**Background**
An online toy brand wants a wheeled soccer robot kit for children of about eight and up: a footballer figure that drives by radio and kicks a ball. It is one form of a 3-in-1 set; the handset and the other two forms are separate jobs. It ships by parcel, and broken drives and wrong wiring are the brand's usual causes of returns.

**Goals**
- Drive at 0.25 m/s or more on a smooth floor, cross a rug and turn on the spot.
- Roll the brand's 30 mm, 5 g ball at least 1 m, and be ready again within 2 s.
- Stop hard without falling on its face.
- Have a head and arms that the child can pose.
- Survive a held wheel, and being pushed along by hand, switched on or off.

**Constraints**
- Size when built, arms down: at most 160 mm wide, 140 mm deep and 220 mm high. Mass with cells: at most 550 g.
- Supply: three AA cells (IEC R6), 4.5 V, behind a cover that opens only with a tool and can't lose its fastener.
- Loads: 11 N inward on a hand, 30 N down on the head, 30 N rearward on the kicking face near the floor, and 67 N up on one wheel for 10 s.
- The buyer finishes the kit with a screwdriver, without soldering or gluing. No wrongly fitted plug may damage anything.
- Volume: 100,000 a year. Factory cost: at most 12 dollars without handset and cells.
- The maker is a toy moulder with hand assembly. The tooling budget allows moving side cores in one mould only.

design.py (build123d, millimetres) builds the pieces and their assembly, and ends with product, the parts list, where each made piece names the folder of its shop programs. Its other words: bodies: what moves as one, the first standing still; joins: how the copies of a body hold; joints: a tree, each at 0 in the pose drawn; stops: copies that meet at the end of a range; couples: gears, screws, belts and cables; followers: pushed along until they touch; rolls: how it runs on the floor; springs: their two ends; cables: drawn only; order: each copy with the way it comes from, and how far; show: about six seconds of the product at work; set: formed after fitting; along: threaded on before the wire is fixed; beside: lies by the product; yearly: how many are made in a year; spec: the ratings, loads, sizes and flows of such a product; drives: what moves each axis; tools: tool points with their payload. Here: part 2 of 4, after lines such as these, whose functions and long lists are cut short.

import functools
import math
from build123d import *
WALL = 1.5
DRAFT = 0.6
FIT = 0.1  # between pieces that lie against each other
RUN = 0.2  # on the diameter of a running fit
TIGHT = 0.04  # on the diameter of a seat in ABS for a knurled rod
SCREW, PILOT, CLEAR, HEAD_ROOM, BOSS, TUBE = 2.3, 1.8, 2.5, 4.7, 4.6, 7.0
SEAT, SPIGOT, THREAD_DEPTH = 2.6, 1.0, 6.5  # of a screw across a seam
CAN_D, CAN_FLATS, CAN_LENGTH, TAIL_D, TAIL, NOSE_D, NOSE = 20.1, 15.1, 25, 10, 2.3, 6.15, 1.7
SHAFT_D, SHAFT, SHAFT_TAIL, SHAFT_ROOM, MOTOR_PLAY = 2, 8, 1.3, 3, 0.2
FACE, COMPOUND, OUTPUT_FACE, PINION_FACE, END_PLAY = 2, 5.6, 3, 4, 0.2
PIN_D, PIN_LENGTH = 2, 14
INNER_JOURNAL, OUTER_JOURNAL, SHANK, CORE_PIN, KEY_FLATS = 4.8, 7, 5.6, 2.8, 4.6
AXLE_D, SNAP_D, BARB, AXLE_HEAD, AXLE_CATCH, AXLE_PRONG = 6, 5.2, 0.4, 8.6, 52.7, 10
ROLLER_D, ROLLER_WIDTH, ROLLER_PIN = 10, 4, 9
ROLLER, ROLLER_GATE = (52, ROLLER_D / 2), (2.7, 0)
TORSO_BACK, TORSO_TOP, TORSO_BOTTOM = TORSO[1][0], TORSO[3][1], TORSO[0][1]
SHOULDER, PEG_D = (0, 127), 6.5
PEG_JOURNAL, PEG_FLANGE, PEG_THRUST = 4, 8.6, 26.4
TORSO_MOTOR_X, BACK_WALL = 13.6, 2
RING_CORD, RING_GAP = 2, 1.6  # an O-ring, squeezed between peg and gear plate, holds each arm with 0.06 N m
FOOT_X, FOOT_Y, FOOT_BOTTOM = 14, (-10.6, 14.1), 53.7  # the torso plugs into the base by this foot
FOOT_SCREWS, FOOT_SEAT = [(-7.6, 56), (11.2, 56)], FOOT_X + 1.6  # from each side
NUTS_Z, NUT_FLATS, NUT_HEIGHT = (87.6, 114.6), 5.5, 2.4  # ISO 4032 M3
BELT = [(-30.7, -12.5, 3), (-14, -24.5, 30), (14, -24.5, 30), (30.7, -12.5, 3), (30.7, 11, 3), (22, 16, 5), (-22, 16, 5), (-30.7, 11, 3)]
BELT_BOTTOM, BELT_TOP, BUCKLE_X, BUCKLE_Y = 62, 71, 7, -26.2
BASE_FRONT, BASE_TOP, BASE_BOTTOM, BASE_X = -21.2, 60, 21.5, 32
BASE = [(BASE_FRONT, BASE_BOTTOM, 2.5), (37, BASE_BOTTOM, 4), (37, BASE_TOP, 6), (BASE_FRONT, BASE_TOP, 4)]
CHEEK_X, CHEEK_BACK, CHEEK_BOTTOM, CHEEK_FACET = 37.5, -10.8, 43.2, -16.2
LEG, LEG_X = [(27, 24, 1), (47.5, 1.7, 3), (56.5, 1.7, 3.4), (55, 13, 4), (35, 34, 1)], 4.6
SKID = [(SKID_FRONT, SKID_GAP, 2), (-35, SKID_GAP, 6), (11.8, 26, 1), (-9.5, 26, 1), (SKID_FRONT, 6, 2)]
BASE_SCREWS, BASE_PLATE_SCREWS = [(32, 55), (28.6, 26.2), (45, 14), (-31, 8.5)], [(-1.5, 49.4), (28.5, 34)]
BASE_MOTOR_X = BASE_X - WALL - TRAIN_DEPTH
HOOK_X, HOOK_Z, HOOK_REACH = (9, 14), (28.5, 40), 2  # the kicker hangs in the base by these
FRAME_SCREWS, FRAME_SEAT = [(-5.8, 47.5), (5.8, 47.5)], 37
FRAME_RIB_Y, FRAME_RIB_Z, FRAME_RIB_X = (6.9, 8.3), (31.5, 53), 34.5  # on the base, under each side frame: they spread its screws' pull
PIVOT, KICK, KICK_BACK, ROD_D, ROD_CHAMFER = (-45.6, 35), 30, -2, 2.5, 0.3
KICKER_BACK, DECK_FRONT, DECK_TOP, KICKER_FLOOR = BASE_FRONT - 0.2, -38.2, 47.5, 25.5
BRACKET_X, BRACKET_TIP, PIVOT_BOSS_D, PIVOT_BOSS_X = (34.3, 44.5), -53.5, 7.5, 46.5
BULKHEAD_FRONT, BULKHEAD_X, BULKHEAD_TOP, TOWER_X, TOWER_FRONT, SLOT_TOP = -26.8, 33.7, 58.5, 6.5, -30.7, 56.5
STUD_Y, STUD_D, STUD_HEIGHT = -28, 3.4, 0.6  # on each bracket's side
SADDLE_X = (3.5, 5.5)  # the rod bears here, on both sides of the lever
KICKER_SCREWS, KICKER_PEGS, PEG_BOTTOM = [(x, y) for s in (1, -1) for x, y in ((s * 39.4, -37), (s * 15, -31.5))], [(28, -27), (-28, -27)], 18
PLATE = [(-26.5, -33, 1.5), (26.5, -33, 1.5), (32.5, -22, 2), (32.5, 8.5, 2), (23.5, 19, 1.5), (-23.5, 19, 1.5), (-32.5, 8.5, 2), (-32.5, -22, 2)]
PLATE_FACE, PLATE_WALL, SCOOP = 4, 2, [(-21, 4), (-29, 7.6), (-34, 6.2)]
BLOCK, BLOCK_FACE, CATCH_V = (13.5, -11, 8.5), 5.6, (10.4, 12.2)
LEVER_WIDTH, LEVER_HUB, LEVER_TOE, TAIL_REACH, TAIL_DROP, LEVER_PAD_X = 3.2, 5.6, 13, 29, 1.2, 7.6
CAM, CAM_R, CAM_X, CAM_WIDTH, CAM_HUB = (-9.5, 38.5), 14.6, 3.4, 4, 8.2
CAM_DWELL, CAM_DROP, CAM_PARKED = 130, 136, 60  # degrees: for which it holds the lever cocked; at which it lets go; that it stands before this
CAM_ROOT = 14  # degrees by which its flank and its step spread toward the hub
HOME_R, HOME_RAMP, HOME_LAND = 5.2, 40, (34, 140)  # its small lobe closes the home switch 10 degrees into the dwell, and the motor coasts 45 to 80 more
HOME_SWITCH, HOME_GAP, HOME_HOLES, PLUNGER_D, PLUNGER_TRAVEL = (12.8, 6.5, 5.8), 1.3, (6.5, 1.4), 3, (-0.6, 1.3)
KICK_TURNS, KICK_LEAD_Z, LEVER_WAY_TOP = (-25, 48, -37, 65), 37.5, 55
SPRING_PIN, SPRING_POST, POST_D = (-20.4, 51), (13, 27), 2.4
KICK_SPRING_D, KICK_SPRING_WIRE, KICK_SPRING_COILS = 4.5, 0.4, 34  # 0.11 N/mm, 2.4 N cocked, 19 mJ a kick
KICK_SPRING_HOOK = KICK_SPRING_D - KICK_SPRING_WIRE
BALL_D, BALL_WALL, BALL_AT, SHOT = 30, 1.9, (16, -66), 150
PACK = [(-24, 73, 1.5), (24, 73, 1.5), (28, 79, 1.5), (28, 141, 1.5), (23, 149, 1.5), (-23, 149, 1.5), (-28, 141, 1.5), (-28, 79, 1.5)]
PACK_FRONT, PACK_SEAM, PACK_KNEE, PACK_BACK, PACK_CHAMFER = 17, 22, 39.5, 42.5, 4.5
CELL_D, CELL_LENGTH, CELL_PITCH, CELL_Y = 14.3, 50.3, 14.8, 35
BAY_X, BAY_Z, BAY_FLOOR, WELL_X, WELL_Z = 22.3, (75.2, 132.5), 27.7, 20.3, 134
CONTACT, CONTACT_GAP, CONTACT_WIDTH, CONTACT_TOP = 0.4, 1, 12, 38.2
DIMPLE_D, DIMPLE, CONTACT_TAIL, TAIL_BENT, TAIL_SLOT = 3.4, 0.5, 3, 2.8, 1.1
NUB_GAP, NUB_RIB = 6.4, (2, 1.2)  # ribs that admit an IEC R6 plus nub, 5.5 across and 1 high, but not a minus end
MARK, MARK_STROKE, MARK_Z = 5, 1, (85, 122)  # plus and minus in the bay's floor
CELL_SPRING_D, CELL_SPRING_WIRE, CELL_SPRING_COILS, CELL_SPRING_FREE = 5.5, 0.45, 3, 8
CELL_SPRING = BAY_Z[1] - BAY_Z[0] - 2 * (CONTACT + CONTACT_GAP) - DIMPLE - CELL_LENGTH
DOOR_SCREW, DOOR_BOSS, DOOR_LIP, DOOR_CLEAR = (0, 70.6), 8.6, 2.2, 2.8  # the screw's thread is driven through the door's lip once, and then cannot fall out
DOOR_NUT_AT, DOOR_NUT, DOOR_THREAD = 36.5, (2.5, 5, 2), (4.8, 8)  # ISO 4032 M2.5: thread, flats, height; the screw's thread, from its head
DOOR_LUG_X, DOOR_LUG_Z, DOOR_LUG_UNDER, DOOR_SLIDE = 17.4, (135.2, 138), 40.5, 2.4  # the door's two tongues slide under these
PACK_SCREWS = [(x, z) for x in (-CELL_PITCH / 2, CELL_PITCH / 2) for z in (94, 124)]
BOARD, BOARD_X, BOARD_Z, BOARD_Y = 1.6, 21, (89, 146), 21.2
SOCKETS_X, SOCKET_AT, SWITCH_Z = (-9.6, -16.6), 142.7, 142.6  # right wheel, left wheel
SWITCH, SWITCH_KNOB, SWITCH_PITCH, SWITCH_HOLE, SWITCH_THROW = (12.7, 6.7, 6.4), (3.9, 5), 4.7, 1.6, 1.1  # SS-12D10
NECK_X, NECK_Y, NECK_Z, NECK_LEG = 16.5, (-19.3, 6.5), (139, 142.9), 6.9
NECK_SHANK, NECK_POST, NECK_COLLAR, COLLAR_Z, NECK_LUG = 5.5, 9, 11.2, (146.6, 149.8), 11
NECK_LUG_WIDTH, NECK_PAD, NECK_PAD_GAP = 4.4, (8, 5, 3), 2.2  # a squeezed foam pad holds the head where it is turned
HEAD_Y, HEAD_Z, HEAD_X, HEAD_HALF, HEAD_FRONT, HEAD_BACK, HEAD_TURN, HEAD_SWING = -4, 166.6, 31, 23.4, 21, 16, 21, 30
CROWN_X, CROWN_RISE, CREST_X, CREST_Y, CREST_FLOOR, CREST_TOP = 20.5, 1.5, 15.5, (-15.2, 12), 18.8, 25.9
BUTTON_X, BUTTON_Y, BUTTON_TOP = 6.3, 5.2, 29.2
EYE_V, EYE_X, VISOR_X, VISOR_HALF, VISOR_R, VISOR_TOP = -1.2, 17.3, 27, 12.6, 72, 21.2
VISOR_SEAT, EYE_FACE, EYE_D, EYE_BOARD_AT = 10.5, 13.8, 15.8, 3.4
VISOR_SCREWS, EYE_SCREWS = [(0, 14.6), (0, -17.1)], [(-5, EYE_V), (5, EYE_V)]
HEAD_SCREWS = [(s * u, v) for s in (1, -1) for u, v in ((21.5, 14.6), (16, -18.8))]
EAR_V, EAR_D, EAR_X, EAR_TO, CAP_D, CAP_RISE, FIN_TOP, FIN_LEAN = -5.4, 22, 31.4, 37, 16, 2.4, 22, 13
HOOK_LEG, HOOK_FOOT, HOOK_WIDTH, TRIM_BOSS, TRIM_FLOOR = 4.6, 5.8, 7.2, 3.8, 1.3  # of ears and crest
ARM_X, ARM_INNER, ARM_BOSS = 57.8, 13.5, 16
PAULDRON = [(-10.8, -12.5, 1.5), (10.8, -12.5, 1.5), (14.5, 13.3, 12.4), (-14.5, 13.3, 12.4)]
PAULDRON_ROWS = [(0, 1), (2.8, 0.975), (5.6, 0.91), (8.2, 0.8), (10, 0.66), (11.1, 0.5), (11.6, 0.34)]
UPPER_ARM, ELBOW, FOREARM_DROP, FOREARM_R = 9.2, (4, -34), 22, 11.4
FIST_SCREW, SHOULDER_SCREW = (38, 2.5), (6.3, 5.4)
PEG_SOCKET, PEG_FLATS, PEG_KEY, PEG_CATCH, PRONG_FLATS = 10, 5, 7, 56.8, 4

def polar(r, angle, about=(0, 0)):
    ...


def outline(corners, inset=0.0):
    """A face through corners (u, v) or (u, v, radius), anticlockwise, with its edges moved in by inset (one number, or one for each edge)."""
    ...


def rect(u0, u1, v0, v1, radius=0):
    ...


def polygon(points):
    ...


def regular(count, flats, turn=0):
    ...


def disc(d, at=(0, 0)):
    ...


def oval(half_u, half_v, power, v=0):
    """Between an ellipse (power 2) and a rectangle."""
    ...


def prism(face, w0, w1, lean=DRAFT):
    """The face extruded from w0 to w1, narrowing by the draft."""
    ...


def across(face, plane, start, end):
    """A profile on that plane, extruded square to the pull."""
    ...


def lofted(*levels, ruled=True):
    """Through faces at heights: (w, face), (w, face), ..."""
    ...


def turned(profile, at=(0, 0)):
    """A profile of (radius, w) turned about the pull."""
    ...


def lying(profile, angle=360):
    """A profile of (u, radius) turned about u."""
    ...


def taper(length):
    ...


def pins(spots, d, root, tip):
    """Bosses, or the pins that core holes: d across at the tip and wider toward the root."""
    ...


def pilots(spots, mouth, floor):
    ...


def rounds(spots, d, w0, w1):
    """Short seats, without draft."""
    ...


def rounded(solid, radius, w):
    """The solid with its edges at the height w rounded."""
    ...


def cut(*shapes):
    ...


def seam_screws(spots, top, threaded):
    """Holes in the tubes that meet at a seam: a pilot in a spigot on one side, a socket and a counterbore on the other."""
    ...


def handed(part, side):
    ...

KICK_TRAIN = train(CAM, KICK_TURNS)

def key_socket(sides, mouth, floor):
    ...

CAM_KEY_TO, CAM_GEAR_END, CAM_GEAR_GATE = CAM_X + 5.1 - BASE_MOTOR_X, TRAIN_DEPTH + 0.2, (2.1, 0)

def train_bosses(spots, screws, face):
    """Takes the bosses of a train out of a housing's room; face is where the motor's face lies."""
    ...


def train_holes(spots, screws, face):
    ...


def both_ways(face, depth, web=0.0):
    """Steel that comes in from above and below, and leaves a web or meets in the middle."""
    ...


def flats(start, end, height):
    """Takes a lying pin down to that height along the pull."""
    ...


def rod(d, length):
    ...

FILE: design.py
def make_shoulder_peg():
    """u along x, v toward the fist. One flange presses the friction ring and the other bears in the gearbox.
    Its flats carry the arm; its prongs only keep the arm on, and let go at a pull of about 20 N."""
    start, ring, key = TORSO_MOTOR_X + FIT, TORSO_MOTOR_X + WALL + RING_GAP, ARM_X - ARM_BOSS
    neck, tip, r, flange, prong = key + PEG_KEY, PEG_CATCH + 3, PEG_D / 2, PEG_FLANGE / 2, SNAP_D / 2
    with BuildPart() as part:
        add(lying([(start, 0), (start + 0.05, 1.7), (start + 0.4, PEG_JOURNAL / 2), (ring - 0.02, PEG_JOURNAL / 2), (ring + 0.02, flange), (ring + WALL, flange), (ring + WALL + 0.05, r),
                   (PEG_THRUST - WALL - 0.05, r), (PEG_THRUST - WALL, flange), (PEG_THRUST - 0.03, flange), (PEG_THRUST, r), (neck - 0.7, r), (neck, prong),
                   (PEG_CATCH, prong), (PEG_CATCH + 0.35, prong + BARB), (PEG_CATCH + 0.8, prong + BARB), (tip, prong - 0.7), (tip + 0.06, 0)]))
        cut(flats(key, tip + 1, PEG_FLATS), flats(neck + 0.2, tip + 1, PRONG_FLATS))
        cut(both_ways(outline([(neck + 0.3, -0.9, 0.8), (tip + 1, -1.15), (tip + 1, 1.15), (neck + 0.3, 0.9, 0.8)]), 5))
        for u0, u1 in ((ring + 2, PEG_THRUST - 2), (PEG_THRUST + 0.6, 33.6), (35, 39.6), (key + 1.5, neck - 1.5)):
            cut(both_ways(rect(u0, u1, -1, 1, 0.4), 5, 2.4))
    return part.part


# ---------------------------------------------------------------- waist and base


def make_waist_band():
    """Drawn upright. It lies between base and torso, round the torso's foot."""
    with BuildPart() as part:
        add(rounded(prism(outline(BELT), BELT_BOTTOM, BELT_TOP, 2), 0.7, BELT_TOP))
        add(lofted((BELT_BOTTOM, rect(-BUCKLE_X, BUCKLE_X, BUCKLE_Y, -22, 0.5)), (BELT_TOP - 0.6, rect(1 - BUCKLE_X, BUCKLE_X - 1, BUCKLE_Y + 0.5, -22, 0.5))))
        cut(prism(outline(BELT, WALL), BELT_BOTTOM, BELT_TOP - WALL, 2))
        add(prism(rect(-FOOT_X - 1.7, FOOT_X + 1.7, FOOT_Y[0] - 1.7, FOOT_Y[1] + 1.3, 1), BELT_TOP - 1, BASE_TOP))  # stands on the base
        add([prism(rect(*sorted((s * FOOT_X, s * 24)), y - 0.7, y + 0.7), BELT_TOP - 1, BASE_TOP) for s in (1, -1) for y, _ in FOOT_SCREWS])
        cut(prism(rect(-FOOT_X - FIT, FOOT_X + FIT, FOOT_Y[0] - FIT, FOOT_Y[1] + FIT), BASE_TOP, BELT_TOP + 1, -DRAFT))
        add([prism(rect(s * 20 - 0.7, s * 20 + 0.7, -9, 9), BELT_TOP - 1, TORSO_BOTTOM + 0.1) for s in (1, -1)])  # carry the chest covers
    return part.part


def base_half(side):
    cheek = [(BASE_FRONT + 0.5, CHEEK_BOTTOM, 1), (CHEEK_BACK, CHEEK_BOTTOM, 1), (CHEEK_BACK, BASE_TOP - 0.5, 2), (BASE_FRONT + 0.5, BASE_TOP - 0.5, 3.6)]
    facet, tail = [*cheek[:3], (CHEEK_FACET, BASE_TOP - 0.5, 2)], CAN_LENGTH + TAIL + MOTOR_PLAY - BASE_MOTOR_X
    with BuildPart() as part:
        add(rounded(prism(outline(BASE), 0, BASE_X), 0.8, BASE_X))
        add(lofted((BASE_X - 2, outline(cheek)), (CHEEK_X - 3.4, outline(cheek, 0.1)), (CHEEK_X - 0.6, outline(facet, [0.2, 0.2, 1, 0.3])), (CHEEK_X, outline(facet, [0.6, 0.6, 2, 1.1]))))
        add([rounded(prism(outline(leg), 0, LEG_X), 0.8, LEG_X) for leg in (LEG, SKID)])
        add(pins(FRAME_SCREWS, BOSS - 0.06, BASE_X - 1, FRAME_SEAT - 1.3))
        add([prism(rect(*sorted(s * y for y in FRAME_RIB_Y), *FRAME_RIB_Z), BASE_X - 0.5, FRAME_RIB_X) for s in (1, -1)])
        if side > 0:
            add(pins(BASE_SCREWS[2:], BOSS + 0.4, LEG_X - 1, THREAD_DEPTH + 1.2))  # cover the tips of the leg's and the skid's screws
        with BuildPart(mode=Mode.SUBTRACT):  # the room inside
            add(prism(outline(BASE, WALL), -1, BASE_X - WALL))
            add(lofted((BASE_X - 2, outline(cheek, WALL)), (CHEEK_X - 4.2, outline(cheek, 1.6)), (CHEEK_X - WALL, outline(facet, [1.8, 1.8, 2.7, 1.8]))))
            add([prism(outline(leg, WALL), -1, LEG_X - WALL) for leg in (LEG, SKID)])
            cut(pins(BASE_SCREWS, TUBE, BASE_X, 0), pins([ROLLER], 5, LEG_X, 0), pins(FOOT_SCREWS, TUBE, BASE_X, FOOT_X))
            cut([prism(rect(y, y + 1.7, BASE_TOP - 5, BASE_TOP), BASE_X, 0.3) for y in (FOOT_Y[0] - 1.9, FOOT_Y[1] + 0.2)])  # walls of the torso's socket
            if side > 0:
                train_bosses(KICK_TRAIN, BASE_PLATE_SCREWS, BASE_MOTOR_X)
            else:
                cut(pins([KICK_TRAIN[-1]], 6, BASE_X, tail), pins([SPRING_POST], 4.6, BASE_X, 1.2))
                cut(prism(rect(SPRING_POST[0] - 0.9, SPRING_POST[0] + 0.9, BASE_BOTTOM, SPRING_POST[1]), BASE_X, 2))
        if side > 0:
            train_holes(KICK_TRAIN, BASE_PLATE_SCREWS, BASE_MOTOR_X)
            cut(rounds([CAM], SHANK + RUN, BASE_X - 4, BASE_MOTOR_X + CAM_GEAR_END + END_PLAY), pins(BASE_SCREWS[:2], HEAD_ROOM - 0.4, BASE_X + 1, THREAD_DEPTH - 0.1))
        else:
            cut(pins([KICK_TRAIN[-1]], 3.2, BASE_X + 1, tail + 3.4), pins([KICK_TRAIN[-1]], SHAFT_ROOM, tail, tail + 2), pins([SPRING_POST], POST_D + FIT, BASE_X + 1, 1))
        seam_screws(BASE_SCREWS, BASE_X + 1, side > 0)
        cut(pilots(FRAME_SCREWS, FRAME_SEAT, BASE_X - 2), pins([ROLLER], PIN_D + RUN, -1, LEG_X + 0.5))
        cut(prism(disc(ROLLER_D + 1.4, ROLLER), -1, ROLLER_WIDTH / 2 + END_PLAY))
        cut(prism(rect(FOOT_Y[0] - 0.15, FOOT_Y[1] + 0.15, FOOT_BOTTOM - 1, BASE_TOP + 1), -1, FOOT_X))
        cut(pins(FOOT_SCREWS, HEAD_ROOM, BASE_X + 1, FOOT_SEAT), rounds(FOOT_SCREWS, CLEAR, FOOT_X - 1, FOOT_SEAT + 1))
        cut(prism(rect(BASE_FRONT - 1, BASE_FRONT + 2.5, HOOK_Z[0] - 2, LEVER_WAY_TOP), -1, HOOK_X[0]))  # for the lever and the cam
        cut(prism(rect(BASE_FRONT - 1.1, BASE_FRONT + 2.4, HOOK_Z[0] - 0.2, HOOK_Z[1] + 0.2), -1, HOOK_X[1] + FIT))
        cut(prism(rect(33, 39, KICK_LEAD_Z - 2, KICK_LEAD_Z + 2), -1, 1.6))  # for the leads of kick motor and home switch
    return handed(part.part, side)


def make_left_base_half():
    return base_half(1)


def make_right_base_half():
    return base_half(-1)


# ---------------------------------------------------------------- kicker


def kicker_plan(inset):
    a, b = BRACKET_X
    half = [(a, DECK_FRONT, 0), (a, BRACKET_TIP, 0.6), (b, BRACKET_TIP, 0.6), (b, KICKER_BACK, 1)]
    return outline([*half, *((-x, y, r) for x, y, r in half[::-1])], inset)


def kicker_shell(profile):
    """Deck and brackets on one side of their seam, which is at w = 0; profile is their side view. Returns the outside and the room."""
    outside = prism(kicker_plan(0), 0, 14) & across(outline(profile), Plane.YZ, -50, 50)
    return outside, prism(kicker_plan(WALL), -1, 14) & across(outline(profile, WALL), Plane.YZ, -50, 50)


def pivot_bosses(depth):
    """The rod's bearings in the brackets, and two saddles behind it that take the lever's thrust to the deck or the floor, at that depth."""
    y, x = PIVOT[0], BRACKET_X[1]
    boss = lying(outline([(x - 1, 0), (PIVOT_BOSS_X + 0.1, 0), (PIVOT_BOSS_X - 0.1, PIVOT_BOSS_D / 2, 0.8), (x - 1, PIVOT_BOSS_D / 2)]), 180)
    stud = lying([(x - 1, 0), (x + 0.2, 0), (x + STUD_HEIGHT, 0.8), (x + STUD_HEIGHT - FIT, STUD_D / 2 - 0.3), (x - FIT, STUD_D / 2), (x - 1, STUD_D / 2)], 180)
    gusset = across(polygon([(y - 1, 0), (DECK_FRONT + 1, 0), (DECK_FRONT + 1, depth), (y - 1, 2.2)]), Plane.YZ, -10, 10)
    for side in (1, -1):
        add([Pos(0, at) * Rot(0, 0, 90 - 90 * side) * shape for at, shape in ((y, boss), (STUD_Y, stud))])
        add(prism(rect(*sorted(side * u for u in SADDLE_X), y + 0.2, DECK_FRONT + 0.8), 0, depth) & gusset)
    cut(Pos(0, y) * lying([(-50, 0), (-50, (ROD_D + RUN) / 2), (50, (ROD_D + RUN) / 2), (50, 0)]))


def kicker_hooks(w):
    """Two hooks that reach into the base and catch behind its front wall, with the opening under them.."""
    catch = BASE_FRONT + WALL + 0.2
    cut(prism(rect(-HOOK_X[1] - 0.3, HOOK_X[1] + 0.3, KICKER_BACK - 3, KICKER_BACK + 1), -1, w - 2))
    for u0, u1 in ((HOOK_X[0] + 0.2, HOOK_X[1]), (-HOOK_X[1], -HOOK_X[0] - 0.2)):
        add(prism(rect(u0, u1, KICKER_BACK - 1, catch + 1.8), w - 2, w))
        add(prism(rect(u0 + 0.1, u1 - 0.1, catch, catch + 1.7), w, w + HOOK_REACH))


def make_kicker_top():
    """Drawn upright, w from the seam: brackets, deck, hump, bulkhead and the tower with the lever's slot."""
    deck, top = DECK_TOP - PIVOT[1], BULKHEAD_TOP - PIVOT[1]
    outside, room = kicker_shell([(BRACKET_TIP - 1.2, -4), (-15, -4), (-15, deck), (DECK_FRONT - 0.4, deck, 1.5), (BRACKET_TIP + 0.5, 5.6, 5)])
    storeys = [[(deck - 2, 26.3, -37.4, 0.3), (deck + 2.5, 25.3, -35.6, 0.4), (deck + 4.4, 20.5, -34.6, 0.45), (deck + 5.6, 10, -33.4, 0.5)],
               [(deck - 2, BULKHEAD_X + 2.5, BULKHEAD_FRONT - 0.6, 0.2), (top, BULKHEAD_X, BULKHEAD_FRONT, 0.4)],
               [(deck - 2, TOWER_X + 0.2, TOWER_FRONT - 0.2, 0.25), (top + 0.3, TOWER_X, TOWER_FRONT, 0.6)]]
    with BuildPart() as part:
        add(outside)
        for rows in storeys:
            add(rounded(lofted(*((w, rect(-x, x, y, KICKER_BACK - back)) for w, x, y, back in rows)), 0.4, rows[-1][0]))
        with BuildPart(mode=Mode.SUBTRACT):  # the room inside
            add(room)
            for rows in storeys:
                add(lofted(*((w - WALL, rect(WALL - x, x - WALL, y + WALL, KICKER_BACK - back - 1.4)) for w, x, y, back in rows)))
            cut(pins(KICKER_SCREWS, BOSS + 0.1, top, 0))
        pivot_bosses(deck - 3)
        seam_screws(KICKER_SCREWS, top, True)
        cut(pins(KICKER_SCREWS[::2], PILOT - 0.3, THREAD_DEPTH - 1, deck - 2), pins(KICKER_SCREWS[1::2], PILOT - 0.4, THREAD_DEPTH - 1, deck + 3.5))
        cut(prism(rect(-2.1, 2.1, DECK_FRONT - 1, TOWER_FRONT + 2.2), -1, SLOT_TOP - PIVOT[1]))
        kicker_hooks(HOOK_Z[1] - PIVOT[1])
        cut(prism(rect(-HOOK_X[0], HOOK_X[0], KICKER_BACK - 3.2, KICKER_BACK + 1), -1, LEVER_WAY_TOP - PIVOT[1]))
    return part.part


def make_kicker_bottom():
    """Drawn upside down, w from the seam. Its post stops the lever at the end of the kick."""
    floor = PIVOT[1] - KICKER_FLOOR
    outside, room = kicker_shell([(BRACKET_TIP - 1, -4), (-15, -4), (-15, floor), (DECK_FRONT + 2, floor, 4), (-45, 4.4, 8), (BRACKET_TIP - 1, 5.4)])
    with BuildPart() as part:
        add(outside)
        add(pins(KICKER_PEGS, 6, floor - 1, floor + 2) + pins(KICKER_PEGS, 4.6, floor - 1, PIVOT[1] - PEG_BOTTOM))
        with BuildPart(mode=Mode.SUBTRACT):  # the room inside
            add(room)
            cut(pins(KICKER_SCREWS, TUBE + 0.2, floor, 0), prism(rect(-3, 3, -29.5, -27.5), floor, TAIL_DROP))
        cut(pins(KICKER_PEGS, 2.2, floor - 2, PIVOT[1] - PEG_BOTTOM - WALL))
        pivot_bosses(floor - 1.5)
        seam_screws(KICKER_SCREWS, floor + 1, False)
        cut(prism(rect(-2.1, 2.1, DECK_FRONT - 1, DECK_FRONT + 2.5), -1, 2))
        kicker_hooks(PIVOT[1] - HOOK_Z[0])
        cut(prism(rect(-HOOK_X[0], HOOK_X[0], KICKER_BACK - 3.2, KICKER_BACK + 1), -1, floor - 2))
    return handed(part.part, -1)


def plate_skin(depth):
    """All that lies behind the kick plate's face, taken that much deeper."""
    return across(polygon([(25, -2), (25, PLATE_FACE - depth), *((v, w - depth) for v, w in SCOOP), (SCOOP[-1][0], -2)]), Plane.YZ, -40, 40)


PLATE_LUG = (PLATE[2][0] - WALL - 0.4, BRACKET_X[0] - 0.2)


def plate_bores(end=PLATE_LUG[1]):
    """The seats of the rod, which two slides core."""
    return [Rot(0, 0, a) * lying([(PLATE_LUG[0] - 0.03, 0), (PLATE_LUG[0] - 0.03, (ROD_D - TIGHT) / 2), (end, (ROD_D - TIGHT) / 2), (end, 0)]) for a in (0, 180)]


def kick_plate_blank():
    """About its pivot, w forward."""
    x, low, high = BLOCK
    with BuildPart() as part:
        add(prism(outline(PLATE), 0, 9, 3) & plate_skin(0))
        recess = [(-24.8, -28.4), (24.8, -28.4), (29.8, -20.4), (29.8, -7.4), (x + 2, -7.4), (x - 1, -12.4), (1 - x, -12.4), (-x - 2, -7.4), (-29.8, -7.4), (-29.8, -20.4)]
        cut(prism(polygon(recess), 9, 2, 2) - plate_skin(0.7))
        add(prism(rect(-22.7, 22.7, -3, 17.6), PLATE_FACE - 1, PLATE_FACE + 0.4, 10))
        add(rounded(prism(outline([(3 - x, low), (x - 3, low), (x, low + 5), (x, high), (-x, high), (-x, low + 5)]), PLATE_FACE - 1, BLOCK_FACE, 10), 0.5, BLOCK_FACE))
        add(prism(rect(-21, 21, -20.4, -13), PLATE_FACE - 1, PLATE_FACE - 0.2, 10))
        cut(rounds([(-17, -16.3), (17, -16.3)], 1.2, PLATE_FACE - 0.9, 9))
        for u in (-22, -17.2, -12.4, -7.6, 7.6, 12.4, 17.2, 22):  # grip slots in the scoop
            cut(Pos(u, -24.6) * Rot(0, 0, -12) * prism(rect(-0.8, 0.8, -2.6, 2.6, 0.7), 9, 2, 0.8) - plate_skin(1.05))
        cut(prism(outline(PLATE, WALL + 0.2), -1, 9, 1) & plate_skin(PLATE_WALL))
        cut(prism(rect(2 - x, x - 2, low + 4.5, high - 2, 1), 0, BLOCK_FACE - PLATE_WALL, 5))
        lug = lying([(PLATE_LUG[0], 0), (PLATE_LUG[0] + 0.04, 2.6), (PLATE_LUG[1] - 0.04, 2.6), (PLATE_LUG[1], 0)])
        add([lug, Rot(0, 0, 180) * lug])
        add([prism(rect(*sorted((s * 1.7, s * 2.9)), 3.5, CATCH_V[0] - 1), BLOCK_FACE - 1.9, 0.3) for s in (1, -1)])  # cheeks for the lever
        cut(prism(rect(-2.2, 2.2, *CATCH_V), 9, 0, -DRAFT))
    return part.part


def make_kick_plate():
    with BuildPart() as part:
        add(kick_plate_blank())
        cut(plate_bores(PLATE_LUG[1] + 1))
    return part.part


def make_kick_rod():
    """Knurled where it sits in the plate's left lug."""
    return rod(ROD_D, 2 * PIVOT_BOSS_X)


def make_kick_lever():
    """About the pivot, as cocked. The cam lifts the pad at its tail and the spring pulls at the pin beside it.
    Its toe throws the plate, its upper face cocks it, and its tongue finds the plate's slot."""
    tail = lambda along, up: polar(up - TAIL_DROP, KICK + 90, polar(along, KICK))
    back, tongue, half = 0.06 - PLATE_FACE + PLATE_WALL, 0.9 - PLATE_FACE, LEVER_WIDTH / 2
    pin = (SPRING_PIN[0] - PIVOT[0], SPRING_PIN[1] - PIVOT[1])
    corners = [(*tail(5, 0), 1.5), tail(TAIL_REACH, 0), (*tail(TAIL_REACH + 2.9, 1.5), 1), (*tail(TAIL_REACH + 2.4, 5.2), 1.5), (15, 17.6, 4), (back, 13.6), (back, CATCH_V[1] - 0.05),
               (tongue, CATCH_V[1] - 0.05), (tongue, CATCH_V[0] + 0.05), (back, CATCH_V[0] + 0.05), (back, -LEVER_TOE, 0.5), (back + 2.2, -LEVER_TOE, 1)]
    with BuildPart() as part:
        add(prism(outline(corners), -half, half))
        add(pins([(0, 0)], LEVER_HUB - 0.1, -half, half + 0.01))
        add(prism(outline([tail(19.5, 0.02), (*tail(TAIL_REACH - 0.02, 0.02), 0.5), tail(TAIL_REACH - 0.8, 2.4), tail(19.5, 2.4)]), half - 0.5, LEVER_PAD_X))
        cut(prism(outline([(1.2, 4.4, 0.6), (16.6, 13.6, 0.6), (1.2, 11.6, 0.6)]), half + 1, 0.2 - half + 1.2))
        cut(pins([(0, 0)], ROD_D + FIT, 3, -3), prism(polygon([tail(TAIL_REACH - 2.6, -2), tail(TAIL_REACH + 6, -2), tail(TAIL_REACH + 6, 9), tail(TAIL_REACH - 2.6, 9)]), -half - 1, 0.4))
        add(pins([pin], POST_D - 0.1, 1, -2.8))
    return part.part


CAM_SEAT = CAM_X + 3.5


def make_kick_cam():
    """It turns toward -v: its straight flank lifts the lever's tail from below, its rim holds it cocked, and the step at +u lets it drop. The small lobe works the home switch."""
    hub, tip, (rise, fall) = CAM_HUB / 2 - 0.2, BASE_MOTOR_X - END_PLAY, HOME_LAND
    lobe = HOME_R + taper(BASE_MOTOR_X - HOME_SWITCH[2] / 2 - CAM_X)
    with BuildPart() as part:
        with BuildSketch(Plane.XY.offset(CAM_X)):
            with BuildLine():
                ThreePointArc(polar(CAM_R, -CAM_DWELL), polar(CAM_R, -CAM_DWELL / 2), polar(CAM_R, 0))
                Polyline(polar(CAM_R, 0), polar(hub, CAM_ROOT), polar(hub, -CAM_DWELL - CAM_ROOT), polar(CAM_R, -CAM_DWELL))
            make_face()
        extrude(amount=CAM_WIDTH, taper=DRAFT)
        pocket = polygon([polar(3, -CAM_DWELL / 2), *(polar(2 * CAM_R, a) for a in (6 - CAM_DWELL, -CAM_DWELL / 2, -4))]) & disc(2 * CAM_R - 3.2)
        cut(prism((pocket - disc(CAM_HUB + 0.6)).face(), CAM_X + CAM_WIDTH + FIT, CAM_X + 1.6))
        with BuildSketch() as home:
            with BuildLine():
                ThreePointArc(polar(hub, rise - HOME_RAMP), polar(0.4 * hub + 0.6 * lobe, rise - HOME_RAMP / 2), polar(lobe, rise))
                ThreePointArc(polar(lobe, rise), polar(lobe, (rise + fall) / 2), polar(lobe, fall))
                ThreePointArc(polar(lobe, fall), polar(0.4 * hub + 0.6 * lobe, fall + HOME_RAMP / 2), polar(hub, fall + HOME_RAMP))
                Line(polar(hub, fall + HOME_RAMP), polar(hub, rise - HOME_RAMP))
            make_face()
        extrude(Pos(0, 0, CAM_X) * home.face(), tip - CAM_X, dir=(0, 0, 1), taper=DRAFT)
        add(pins([(0, 0)], CAM_HUB - 0.2, CAM_X, tip))
        cut(key_socket(6, tip, CAM_KEY_TO + BASE_MOTOR_X), rounds([(0, 0)], CLEAR, CAM_X, CAM_X + 6), pins([(0, 0)], HEAD_ROOM, CAM_X - 1, CAM_SEAT))
    return part.part


def coil(d, wire, length):
    with BuildPart() as part:
        with BuildSketch():
            Circle(d / 2)
            Circle(d / 2 - wire, mode=Mode.SUBTRACT)
        extrude(amount=length)
    return part.part


SPRING_WAY = (Vector(0, *SPRING_POST) - Vector(0, *SPRING_PIN)).normalized()
SPRING_ENDS = [Vector(0, *at) + SPRING_WAY * way * (POST_D + KICK_SPRING_WIRE) / 2 for at, way in ((SPRING_PIN, -1), (SPRING_POST, 1))]
KICK_SPRING_FITTED = (SPRING_ENDS[1] - SPRING_ENDS[0]).length


def make_kick_spring():
    """Its hooks lie round the lever's pin and the gear plate's post."""
    hook, wire = KICK_SPRING_HOOK, KICK_SPRING_WIRE
    with BuildPart() as part:
        add(Pos(0, 0, hook) * coil(KICK_SPRING_D, wire, KICK_SPRING_FITTED - 2 * hook))
        with BuildSketch(Plane.XZ):
            with Locations((0, hook / 2), (0, KICK_SPRING_FITTED - hook / 2)):
                Circle(KICK_SPRING_D / 2)
                Circle(KICK_SPRING_D / 2 - wire, mode=Mode.SUBTRACT)
            with Locations((0, hook + wire / 2), (0, KICK_SPRING_FITTED - hook - wire / 2)):
                Rectangle(hook, wire)
        extrude(amount=wire / 2, both=True)
    return part.part


def ball_half(lip):
    """The halves meet in a step and are welded."""
    inside, step = BALL_D / 2 - BALL_WALL, BALL_D / 2 - 1
    with BuildPart() as part:
        Sphere(BALL_D / 2, arc_size1=0, align=None)
        cut(Solid.make_sphere(inside))
        if lip:
            add(turned([(inside, -0.8), (step - 0.02, -0.8), (step, 0), (step, 0.2), (inside, 0)]))
        else:
            cut(turned([(0, 0), (step + 0.02, 0), (step, 0.85), (0, 0.85)]))
    return part.part


def make_ball_top():
    return ball_half(False)


def make_ball_bottom():
    return ball_half(True)


# ---------------------------------------------------------------- back pack: (u, v, w) = (-x, z, y)


def pack(sides, bottom=None):
    low = sides if bottom is None else bottom
    return outline(PACK, [low, (low + sides) / 2, sides, sides, sides, sides, sides, (low + sides) / 2])


NUT_SEAT = TORSO_BACK + WALL


def make_pack_tray():
    """Screwed to the torso's two nuts; it carries the main board, and its post keeps the door's nut in its pocket."""
    nuts = [(0, z) for z in NUTS_Z]
    tab = [(DOOR_BOSS / 3, DOOR_SCREW[1] - DOOR_BOSS / 2, 3), (1.4 * DOOR_BOSS, PACK[0][1] + 2, 0)]
    with BuildPart() as part:
        add(lofted((PACK_SEAM, pack(0)), (PACK_SEAM - 0.6, pack(0.05)), (PACK_FRONT, pack(PACK_CHAMFER))))
        add(prism(outline([*tab, *((-u, v, r) for u, v, r in tab[::-1])]), PACK_SEAM, PACK_SEAM - WALL, 2))
        add(Pos(*DOOR_SCREW) * prism(regular(6, DOOR_NUT[1] + 0.2, 30), PACK_SEAM, DOOR_NUT_AT - FIT))
        cut(pins([DOOR_SCREW], DOOR_CLEAR - FIT, PACK_SEAM - 2, DOOR_NUT_AT))
        cut(lofted((PACK_SEAM + 1, pack(WALL - 0.05)), (PACK_SEAM - 0.9, pack(WALL + 0.4)), (PACK_FRONT + WALL, pack(PACK_CHAMFER + 0.7))))
        add(pins(nuts, 9, PACK_FRONT + 1, TORSO_BACK) + pins(PACK_SCREWS, BOSS, PACK_FRONT + 1, TORSO_BACK + 0.1) + pins(PACK_SCREWS, BOSS, PACK_FRONT + 1, BOARD_Y))
        cut(pins(nuts, 6.2, PACK_SEAM, NUT_SEAT), rounds(nuts, 3.4, TORSO_BACK - 1, PACK_SEAM), pilots(PACK_SCREWS, BOARD_Y, TORSO_BACK))
    return part.part


CELLS = [(CELL_PITCH, 1), (0, -1), (-CELL_PITCH, 1)]  # u, and the way that the plus end points
CONTACT_V = (BAY_Z[0] + CONTACT_GAP, BAY_Z[1] - CONTACT_GAP - CONTACT)
CONTACT_BACKS = [(CONTACT_V[0], 1), (CONTACT_V[1] + CONTACT, -1)]  # at each end of the bay, and the way into it
CONTACTS = [((CELLS[0][0],), 0), ((CELLS[0][0], CELLS[1][0]), 1), ((CELLS[1][0], CELLS[2][0]), 0), ((CELLS[2][0],), 1)]  # the cells that each serves, and its end of the bay

def make_battery_box():
    """The bay for three AA cells opens to the back; above it a well lays the sockets and the switch open, and lets a fingertip at the cells' ends."""
    floor, (_, nut_flats, nut_height) = BAY_FLOOR - WALL, DOOR_NUT
    with BuildPart() as part:
        add(lofted((PACK_SEAM, pack(0)), (PACK_KNEE, pack(0.25)), (PACK_BACK, pack(3, 0.3))))
        add(pins([DOOR_SCREW], DOOR_BOSS - 0.4, PACK_SEAM, PACK_BACK))
        with BuildPart(mode=Mode.SUBTRACT):  # the room inside
            add(lofted((PACK_SEAM - 1, pack(WALL)), (PACK_KNEE - 0.7, pack(WALL + 0.25)), (PACK_BACK - WALL, pack(3.8, WALL + 0.3))))
            cut(prism(rect(-BAY_X - WALL, BAY_X + WALL, BAY_Z[0] - 4, WELL_Z), floor, PACK_BACK, -DRAFT), prism(rect(-WELL_X - WALL, WELL_X + WALL, WELL_Z - 1, 152), floor, PACK_BACK, -DRAFT))
            cut(pins(PACK_SCREWS, BOSS, floor + 1, BOARD_Y + BOARD))
        with BuildPart(mode=Mode.SUBTRACT):
            add(prism(rect(-BAY_X, BAY_X, *BAY_Z), BAY_FLOOR, PACK_BACK + 1, -DRAFT))
            add(prism(rect(-WELL_X, WELL_X, WELL_Z, 152), BAY_FLOOR, PACK_BACK + 1, -DRAFT))
            add(prism(rect(-WELL_X, WELL_X, BAY_Z[1] - 1, WELL_Z + 1), CONTACT_TOP, PACK_BACK + 1, -DRAFT))
            for u, _ in CELLS:  # each contact slides down between a rib behind it and two in front
                for back, way in CONTACT_BACKS:
                    front = back + way * (CONTACT + 0.02)
                    cut(prism(rect(u - 1, u + 1, *sorted((back - way * 0.02, back - way * 2))), BAY_FLOOR - 0.1, CELL_Y + 2.8))
                    cut([prism(rect(*sorted((u + s * NUB_GAP / 2, u + s * (NUB_GAP / 2 + NUB_RIB[0]))), *sorted((front, front + way * NUB_RIB[1]))), BAY_FLOOR - 0.1, CELL_Y + 2.5) for s in (1, -1)])
            for u, v0, v1 in ((CELL_PITCH / 2, 99, 119), (-CELL_PITCH / 2, 99, 119), (CELL_PITCH / 2, BAY_Z[0] - 1, CONTACT_V[0] + 1), (-CELL_PITCH / 2, CONTACT_V[1] - 0.6, BAY_Z[1] + 1)):
                cut(prism(rect(u - 0.6, u + 0.6, v0, v1), BAY_FLOOR - 0.1, CELL_Y - 3))  # between cells, and between contacts
        for u, plus in CELLS:
            cut([prism(rect(u - CONTACT_TAIL / 2 - 0.15, u + CONTACT_TAIL / 2 + 0.15, *sorted((back, back + way * TAIL_SLOT))), floor - 0.1, BAY_FLOOR + 0.1, 0) for back, way in CONTACT_BACKS])
            for v, half_u, half_v in (*((z, MARK / 2, MARK_STROKE / 2) for z in MARK_Z), (MARK_Z[plus > 0], MARK_STROKE / 2, MARK / 2)):
                cut(prism(rect(u - half_u, u + half_u, v - half_v, v + half_v), BAY_FLOOR - 0.3, BAY_FLOOR + 0.1, 0))
        cut(pins(PACK_SCREWS, CLEAR, PACK_SEAM, BAY_FLOOR + 1), pins([DOOR_SCREW], DOOR_CLEAR, PACK_BACK + 1, DOOR_NUT_AT))
        cut(Pos(*DOOR_SCREW) * prism(regular(6, nut_flats + 0.04, 30), DOOR_NUT_AT + nut_height, PACK_SEAM - 1, -DRAFT))
        for side, inner in ((1, 6.3), (-1, 0.6)):  # windows for the sockets and the cells' leads; the steel under each lug comes up through them
            add(prism(rect(*sorted((side * DOOR_LUG_X, side * (WELL_X + 0.6))), *DOOR_LUG_Z), DOOR_LUG_UNDER, PACK_BACK))
            cut(prism(rect(*sorted((side * (DOOR_LUG_X - 0.3), side * (WELL_X + 0.2))), *DOOR_LUG_Z), DOOR_LUG_UNDER, floor - 0.1, -DRAFT))
            cut(prism(rect(*sorted((side * inner, side * (WELL_X - 0.4))), WELL_Z + 0.3, SOCKET_AT + 2.6), floor - 1, BAY_FLOOR + 1, 0))
        cut(prism(rect(-SWITCH[0] / 2 - 0.3, SWITCH[0] / 2 + 0.3, SWITCH_Z - SWITCH[1] / 2 - 0.3, SWITCH_Z + SWITCH[1] / 2 + 0.3), floor - 1, BAY_FLOOR + 1, 0))
    return part.part


def make_battery_door():
    """Its skirt shuts the way to the cells' ends and carries two tongues; the tab below keeps the screw."""
    top, low, tab = BAY_Z[1] + 1.4, CONTACT_TOP + FIT, DOOR_BOSS / 2 - 0.4
    skirt = polygon([(BAY_Z[1] + FIT, low), (top + 0.2, low), (top + 0.1, PACK_BACK), (BAY_Z[1], PACK_BACK)])
    tongue = polygon([(top - 0.5, low), (DOOR_LUG_Z[0] + DOOR_SLIDE - 0.2, low), (DOOR_LUG_Z[0] + DOOR_SLIDE - 0.25, DOOR_LUG_UNDER - 0.6), (DOOR_LUG_Z[0] + DOOR_SLIDE - 0.9, DOOR_LUG_UNDER - FIT), (top - 0.5, DOOR_LUG_UNDER - FIT)])
    with BuildPart() as part:
        add(rounded(prism(rect(-BAY_X - 1.3, BAY_X + 1.3, BAY_Z[0] - 1.3, top, 2), PACK_BACK, PACK_BACK + WALL, 3), 0.5, PACK_BACK + WALL))
        add(prism(rect(-tab, tab, DOOR_SCREW[1] - tab, BAY_Z[0] + 4, tab - FIT), PACK_BACK, PACK_BACK + WALL - FIT, 3))
        add(across(skirt, Plane.YZ, -BAY_X, BAY_X) & prism(rect(FIT - WELL_X, WELL_X - FIT, BAY_Z[1] - 1, top + 1), PACK_BACK, low))
        add([across(tongue, Plane.YZ, *sorted((s * (DOOR_LUG_X - 0.3), s * (WELL_X - 0.3)))) for s in (1, -1)])
        cut(rounds([DOOR_SCREW], DOOR_LIP, PACK_BACK - 1, PACK_BACK + 2))
    return part.part


TAIL_KNEE = WALL - CONTACT  # where a tail's bend begins
TAIL_FLAT = TAIL_KNEE + math.pi / 2 * 1.5 * CONTACT + TAIL_BENT
TAIL_HOLE = (1, 1.3)  # for a lead: across, and from the tail's end


def dimples(cells):
    return [((k - (cells - 1) / 2) * CELL_PITCH, CELL_Y - BAY_FLOOR) for k in range(cells)]


def contact_outline(cells, tail=TAIL_FLAT):
    """In the flat: u along the bay's end, v up from its floor, a tail under each cell."""
    x, top, half = (cells - 1) * CELL_PITCH / 2 + CONTACT_WIDTH / 2 + 0.7, CONTACT_TOP - BAY_FLOOR, CONTACT_TAIL / 2
    tails = [corner for u, _ in dimples(cells) for corner in ((u - half, 0, 0.4), (u - half, -tail, 0.6), (u + half, -tail, 0.6), (u + half, 0, 0.4))]
    return [(-x, 0, 0.6), *tails, (x, 0, 0.6), (x, top, 1), (-x, top, 1)]


def contact_blank(cells):
    """As stamped. A dimple meets a plus nub, or centres a spring."""
    cone = lambda w: [(0, w), (DIMPLE_D / 2 + DIMPLE, w), (DIMPLE_D / 2, w + DIMPLE), (0, w + DIMPLE)]
    with BuildPart() as part:
        extrude(outline(contact_outline(cells)), CONTACT, dir=(0, 0, 1))
        add([turned(cone(CONTACT), at) for at in dimples(cells)])
        cut([turned(cone(0), at) for at in dimples(cells)])
        if cells == 1:
            cut(rounds([(0, TAIL_HOLE[1] - TAIL_FLAT)], TAIL_HOLE[0], -1, 1))
    return part.part


def contact(cells):
    """As fitted: its tails go through the bay's floor and are bent over under it."""
    blank, knee = contact_blank(cells), Axis((0, -TAIL_KNEE, 2 * CONTACT), (-1, 0, 0))
    ends = blank & prism(rect(-20, 20, -TAIL_FLAT - 1, TAIL_BENT - TAIL_FLAT), -1, 1, 0)
    with BuildPart() as part:
        add(blank)
        cut(prism(rect(-20, 20, -TAIL_FLAT - 1, -TAIL_KNEE), -1, 1, 0))
        revolve(part.faces().group_by(Axis.Y)[0], knee, 90)
        add([(Pos(0, TAIL_FLAT - TAIL_BENT - TAIL_KNEE) * end).rotate(knee, 90) for end in ends.solids()])
    return part.part


def make_end_contact():
    return contact(1)


def make_bridge_contact():
    return contact(2)


def make_cell_spring():
    return coil(CELL_SPRING_D, CELL_SPRING_WIRE, CELL_SPRING)


def make_main_board():
    """(u, v) as the pack, with v from the board's lower edge."""
    with BuildPart() as part:
        extrude(rect(-BOARD_X, BOARD_X, 0, BOARD_Z[1] - BOARD_Z[0], 2), BOARD, dir=(0, 0, 1))
        cut(rounds([(u, v - BOARD_Z[0]) for u, v in PACK_SCREWS], 2.7, -1, 2), rounds([(k * SWITCH_PITCH, SWITCH_Z - BOARD_Z[0]) for k in (-1, 0, 1)], SWITCH_HOLE, -1, 2))
    return part.part


# ---------------------------------------------------------------- neck and head: (u, v, w) = (x, z, -y)


def make_neck():
    """Its two legs hook under the gearbox's top. The head turns on its post; the lugs of the collar end the turn."""
    front, back, under = HEAD_Y - NECK_Y[0], HEAD_Y - NECK_Y[1], TORSO_TOP - 3.1 - 0.15
    seat, inner = TORSO_TOP + 0.12, 2.2
    leg = [(inner, under - 1.6), (NECK_SHANK + 2.9, under - 1.6), (NECK_SHANK + 2.9, under), (NECK_SHANK, under), (NECK_SHANK, seat), (NECK_LEG, seat), (NECK_LEG, NECK_Z[0] + 1), (inner, NECK_Z[0] + 1)]
    low, high = COLLAR_Z
    with BuildPart() as part:
        plan = across(rect(-NECK_X - 0.01, NECK_X + 0.01, back, front - 0.3, 4), Plane.XZ, -150, -130)
        add([prism(rect(-NECK_X, NECK_X, *NECK_Z), 0, end) & plan for end in (front, back)])
        for side in (1, -1):
            add([prism(polygon((side * u, v) for u, v in leg), 0, end) for end in (front, back + 2.5)])
            cut(prism(rect(*sorted((side * 3.3, side * 6)), seat + 1.2, NECK_Z[1] - 1.1), back - 0.5, front - 2))
        add(Rot(0, 0, 90) * lying([(NECK_Z[1] - 1, 0), (NECK_Z[1] - 1, NECK_POST / 2), (low - 0.1, NECK_POST / 2), (low, NECK_COLLAR / 2), (high - 0.1, NECK_COLLAR / 2), (high + 0.1, 0)]))
        add([prism(rect(-NECK_LUG, NECK_LUG, low + 0.1, high - 0.2), 0, s * NECK_LUG_WIDTH / 2, 1) for s in (1, -1)])
        cut(both_ways(rect(-1.2, 1.2, NECK_Z[1] + 0.2, low + 1.2, 0.5), 8, 2.4))
    return part.part


@functools.cache
def skull(depth, inset=0.0):
    """One side of the head, from the seam to that depth: a full oval that closes in a shallow dome."""
    rows = [(math.sin(a) ** (2 / 3.3), math.cos(a) ** (2 / 3.3)) for a in (math.radians(d) for d in (0, 4, 12, 24, 38, 52, 64, 73, 79))]
    deep, levels = (depth - inset) / rows[-1][0], []
    for w, full in rows:
        full -= 0.02 * w
        levels.append((w * deep - (inset > 0 and w == 0), oval((HEAD_X - inset) * full, (HEAD_HALF - inset) * full, 3.5, EYE_V * (1 - full))))
    return lofted(*levels, ruled=False)


def crown(depth):
    """The raised band over the top of the head."""
    rows = [(0, 0, 0), (0.25, 0.1, 0.15), (0.5, 0.3, 0.9), (0.7, 0.5, 2.7), (0.86, 0.8, 6.6)]
    return lofted(*((f * depth, outline([(narrow - CROWN_X, 9 + f), (CROWN_X - narrow, 9 + f), (CROWN_X - narrow, HEAD_HALF + CROWN_RISE - drop - 0.7, 3),
                                         (0, HEAD_HALF + CROWN_RISE - drop + 0.6, 100), (narrow - CROWN_X, HEAD_HALF + CROWN_RISE - drop - 0.7, 3)])) for f, narrow, drop in rows), ruled=False)


def visor_outline(inset):
    return oval(VISOR_X - inset, VISOR_HALF - inset, 2.9, EYE_V)


def visor_prism(inset, start, end):
    return lofted((start, visor_outline(inset)), (end, visor_outline(inset + 1.3 * taper(end - start))))


HEAD_STOP = NECK_LUG * math.sin(math.radians(HEAD_SWING)) + NECK_LUG_WIDTH / 2 * math.cos(math.radians(HEAD_SWING)) + 0.02


PAD_SHELF = COLLAR_Z[1] + NECK_PAD_GAP - HEAD_Z


def head_shell(depth):
    """v from the head's middle. Neck, ears and crest are caught in notches of the seam."""
    post = COLLAR_Z[0] - 0.2 - HEAD_Z
    pads = lambda r, angle: [Pos(0, EAR_V) * Rot(0, 0, a) * lying([(EAR_X - 8, 0), (EAR_X - 8, r), (EAR_X + 0.5, r), (EAR_X + 0.5, 0)], angle) for a in (0, 180)]
    beyond = lambda x: [prism(rect(*sorted((s * x, s * 40)), EAR_V - 12, EAR_V + 12), -1.5, depth, -1) for s in (1, -1)]
    with BuildPart() as part:
        add([skull(depth), crown(depth), *pads(EAR_D / 2 - 1, 180)])
        cut(beyond(EAR_X))
        with BuildPart(mode=Mode.SUBTRACT):  # the room inside
            add([skull(depth, 1.6), *pads(EAR_D / 2 - 2.6, 360)])
            cut(beyond(EAR_X - 2.27))
            cut(prism(rect(-CREST_X - 1.8, CREST_X + 1.8, CREST_FLOOR - 1.6, 30), -1.5, depth, -DRAFT), pins(HEAD_SCREWS, TUBE, depth, 0))
            cut(prism(rect(-8.5, 8.5, -30, post), -1.5, depth, -DRAFT))
            cut([prism(rect(*sorted((s * 7.4, s * 9.6)), -30, COLLAR_Z[1] - HEAD_Z), HEAD_STOP, depth, -DRAFT) for s in (1, -1)])
            if depth == HEAD_FRONT:
                cut(pins(VISOR_SCREWS, BOSS, depth, VISOR_SEAT), [prism(rect(-1.4, 1.4, *sorted((v, 1.4 * v))), depth, VISOR_SEAT + 0.3) for _, v in VISOR_SCREWS])
            else:
                cut(prism(rect(-5, 5, PAD_SHELF, PAD_SHELF + 1.2), 0, depth, -DRAFT))
        cut(prism(rect(-CREST_X - 0.15, CREST_X + 0.15, CREST_FLOOR, 30), -1, depth, -DRAFT))
        cut(prism(rect(-HOOK_LEG - 0.1, HOOK_LEG + 0.1, CREST_FLOOR - 3, CREST_FLOOR + 1), -1, HOOK_WIDTH / 2 + FIT))
        cut([prism(rect(*sorted((s * 27, s * 33)), EAR_V - HOOK_LEG - 0.1, EAR_V + HOOK_LEG + 0.1), -1, HOOK_WIDTH / 2 + FIT) for s in (1, -1)])
        cut(Rot(0, 0, 90) * lying([(-30, 0), (-30, (NECK_POST + RUN) / 2), (post + 0.5, (NECK_POST + RUN) / 2), (post + 0.5, 0)]))
        seam_screws(HEAD_SCREWS, depth + 1, depth == HEAD_FRONT)
    return part.part


def make_head_front():
    with BuildPart() as part:
        add(head_shell(HEAD_FRONT))
        cut(lofted((8, visor_outline(-0.1)), (24, visor_outline(-0.45))), pilots(VISOR_SCREWS, VISOR_SEAT, VISOR_SEAT + 6.3))
        cut(pins(HEAD_SCREWS, PILOT - 0.3, THREAD_DEPTH - 1, 13))
    return part.part


EYE_LEAD = -22.4


def make_head_back():
    with BuildPart() as part:
        add(head_shell(HEAD_BACK))
        cut(prism(rect(EYE_LEAD - 1.5, EYE_LEAD + 1.5, -26, -16), -1, 1.6))  # the eye leads leave here
    return handed(part.part, -1)


def make_neck_pad():
    """Self-adhesive EVA foam."""
    with BuildPart() as part:
        extrude(rect(-NECK_PAD[0] / 2, NECK_PAD[0] / 2, 0, NECK_PAD[1], 0.5), NECK_PAD[2], dir=(0, 0, 1))
    return part.part


def visor_lugs(start, end, lean, inset=1.2):
    return [prism(rect(-3, 3, *sorted((v + math.copysign(2.4, v), EYE_V + math.copysign(VISOR_HALF - inset, v))), 1.2), start, end, lean) for _, v in VISOR_SCREWS]


def make_visor():
    ball = lambda inset: Pos(0, -1, VISOR_TOP - VISOR_R) * Rot(90, 0, 0) * Rot(0, 0, -90) * Solid.make_sphere(VISOR_R - inset)
    foot = VISOR_SEAT - 1.3
    with BuildPart() as part:
        add(visor_prism(0, foot, 24) & ball(0))
        add(visor_lugs(foot, VISOR_SEAT, 2))
        cut(visor_prism(1.3, foot - 1, 24) & ball(WALL), rounds(VISOR_SCREWS, CLEAR, 0, VISOR_SEAT + 0.1))
    return part.part


def make_eye_reflector():
    """A tray inside the visor with a cup round each lamp."""
    top = VISOR_SEAT - 1.3
    foot, eyes = top - 1.4, [(s * EYE_X, EYE_V) for s in (1, -1)]
    with BuildPart() as part:
        add(visor_prism(1.5, foot, EYE_FACE))
        add(visor_lugs(foot, top, 2, 2.4))
        with BuildPart(mode=Mode.SUBTRACT):
            add(visor_prism(2.8, foot - 1, EYE_FACE - 1.3))
            cut([turned([(0, foot), (4.6, foot), (EYE_D / 2 + 1.3, EYE_FACE), (0, EYE_FACE)], at) for at in eyes])
        add(pins(EYE_SCREWS, BOSS - 0.3, EYE_FACE - 0.5, EYE_BOARD_AT + BOARD))
        cut([turned([(0, foot - 1), (2.6, foot - 1), (2.6, top), (3.6, top), (EYE_D / 2 - 0.8, EYE_FACE), (0, EYE_FACE)], at) for at in eyes])
        cut(rounds(VISOR_SCREWS, CLEAR, 0, top + 0.1), pilots(EYE_SCREWS, EYE_BOARD_AT + BOARD, EYE_FACE - 1))
    return part.part


EYE_BOARD, LED_PITCH, EYE_PADS = (EYE_X + 4.7, 8), 2.54, [(-14.1, -5.2), (-9.9, -5.2)]


def make_eye_board():
    with BuildPart() as part:
        extrude(rect(-EYE_BOARD[0], EYE_BOARD[0], -EYE_BOARD[1], EYE_BOARD[1], 2), BOARD, dir=(0, 0, 1))
        cut(rounds([(u, 0) for u, _ in EYE_SCREWS], 2.7, -1, 2), rounds([(s * EYE_X + t * LED_PITCH / 2, 0) for s in (1, -1) for t in (1, -1)], 0.9, -1, 2))
    return part.part


def trim_post(under, foot, catch):
    """A post from w = under inward, with two hooks at catch, each under a window. The orange trim stands at foot, and its boss is screwed into the post.."""
    half, floor = HOOK_WIDTH / 2 + 0.05, foot - TRIM_BOSS
    add(prism(rect(-HOOK_FOOT, HOOK_FOOT, -half, half), under + 0.5, catch - 1.4))
    cut([prism(rect(*sorted((side * HOOK_LEG, side * (HOOK_FOOT + 0.1))), -half - 0.05, half + 0.05), catch, foot + 1.5, -DRAFT) for side in (1, -1)])
    cut(pins([(0, 0)], BOSS + RUN, foot + 1, floor), rounds([(0, 0)], CLEAR, floor - 2, floor + 1), pins([(0, 0)], HEAD_ROOM, catch - 2, floor - TRIM_FLOOR))


def trim_boss(root, foot):
    add(pins([(0, 0)], BOSS, root, foot - TRIM_BOSS))
    cut(pilots([(0, 0)], foot - TRIM_BOSS, foot + 1.7))


CAP_FOOT = EAR_TO - 0.5


def ear(side):
    """(u, v, w) = (z, -y, x) about its centre."""
    with BuildPart() as part:
        add(rounded(prism(disc(EAR_D), EAR_X, EAR_TO, 2), 1.8, EAR_TO))
        fin = [(8.5, 0.5), (5.5, -8.3), (FIN_TOP - 0.6, -FIN_LEAN - 2.4, 0.5), (FIN_TOP, -FIN_LEAN + 1.2, 0.5)]
        add(prism(outline(fin), EAR_X, EAR_X + 3, 4))
        cut(prism(disc(EAR_D - 3.2), EAR_X - 1, EAR_TO - 2.2, 2), rounds([(0, 0)], CAP_D + RUN, CAP_FOOT, EAR_TO + 1))
        trim_post(EAR_TO - 2.2, CAP_FOOT, EAR_X - 2.42)
    return handed(part.part, side)


def make_left_ear():
    return ear(1)


def make_right_ear():
    return ear(-1)


def make_ear_cap():
    with BuildPart() as part:
        add(turned(outline([(0, CAP_FOOT), (CAP_D / 2, CAP_FOOT), (CAP_D / 2 - 0.2, EAR_TO + 1.3, 1), (3.2, EAR_TO + CAP_RISE - 0.4), (2.7, EAR_TO + CAP_RISE, 0.5), (0, EAR_TO + CAP_RISE)])))
        trim_boss(CAP_FOOT + 0.5, CAP_FOOT)
    return part.part


BUTTON_FOOT = CREST_TOP + 0.2


def make_crest():
    """Drawn upright, w from the head's middle."""
    plan = [(-CREST_X, CREST_Y[0], 4), (CREST_X, CREST_Y[0], 4), (CREST_X, CREST_Y[1], 4), (-CREST_X, CREST_Y[1], 4)]
    arch = lambda inset: Pos(0, 0.5, CREST_TOP - 31) * Rot(-90, 0, 0) * lying([(-20, 0), (-20, 31 - inset), (20, 31 - inset), (20, 0)])
    with BuildPart() as part:
        add(prism(outline(plan), CREST_FLOOR + 0.02, 30, 3) & arch(0))
        fillet([e for e in part.edges() if e.bounding_box().min.Z > CREST_FLOOR + 1], 1.2)
        add(lofted((CREST_TOP - 1.4, rect(-BUTTON_X - 2.6, BUTTON_X + 2.6, -BUTTON_Y - 2.4, BUTTON_Y + 2.4, 2)), (BUTTON_FOOT + 0.6, rect(-BUTTON_X - 1.1, BUTTON_X + 1.1, -BUTTON_Y - 1.1, BUTTON_Y + 1.1, 1.6))))
        for k, y in enumerate((-8.9, -10.9, -12.9)):  # grille
            cut(prism(rect(0.8 * k - 6, 6 - 0.8 * k, y - 0.5, y + 0.5), 28, 20, 0.8) - arch(0.45))
        cut(prism(outline(plan, WALL), CREST_FLOOR - 1, BUTTON_FOOT - 2, 2) & arch(1.6))
        cut(prism(rect(-BUTTON_X - 0.08, BUTTON_X + 0.08, -BUTTON_Y - 0.08, BUTTON_Y + 0.08, 1.2), BUTTON_FOOT, 30, -1))
        trim_post(BUTTON_FOOT - 2, BUTTON_FOOT, CREST_FLOOR - 1.66)
    return part.part


def make_crest_button():
    with BuildPart() as part:
        add(rounded(prism(rect(-BUTTON_X, BUTTON_X, -BUTTON_Y, BUTTON_Y, 1.8), BUTTON_FOOT, BUTTON_TOP, 6), 1.2, BUTTON_TOP))
        cut([prism(rect(-4, 4, y - 0.4, y + 0.4), BUTTON_TOP + 0.1, BUTTON_TOP - 0.25, 10) for y in (-2, 0, 2)])
        cut(prism(rect(1.3 - BUTTON_X, BUTTON_X - 1.3, 1.3 - BUTTON_Y, BUTTON_Y - 1.3, 0.8), BUTTON_FOOT - 1, BUTTON_TOP - 1.6, 6))
        trim_boss(BUTTON_TOP - 1, BUTTON_FOOT)
    return part.part


# ---------------------------------------------------------------- arms

FOREARM = Pos(*ELBOW) * Rot(0, 0, 180 + FOREARM_DROP)
ARM_SCREWS = [SHOULDER_SCREW, tuple((FOREARM * Pos(*FIST_SCREW)).position)[:2]]
PEG_TURN = math.degrees(math.atan2(ARM_SCREWS[1][1], ARM_SCREWS[1][0]))  # from the shoulder to the fist


@functools.cache
def pauldron(inset=0.0):
    face = outline(PAULDRON, inset)
    deep = 1 - inset / PAULDRON_ROWS[-1][0]
    return lofted(*((w * deep - (inset > 0 and w == 0), face.scale(f, about=(0, -9, 0))) for w, f in PAULDRON_ROWS), ruled=False)


def upper_arm(inset):
    r = UPPER_ARM - inset
    section = outline([(-r, -inset), (r, -inset), (r - 0.4, r - 0.4, 5.6 - inset), (0.4 - r, r - 0.4, 5.6 - inset)])
    return across(section, Plane.XZ, 9.5 - 3 * inset, -ELBOW[1] - 2)
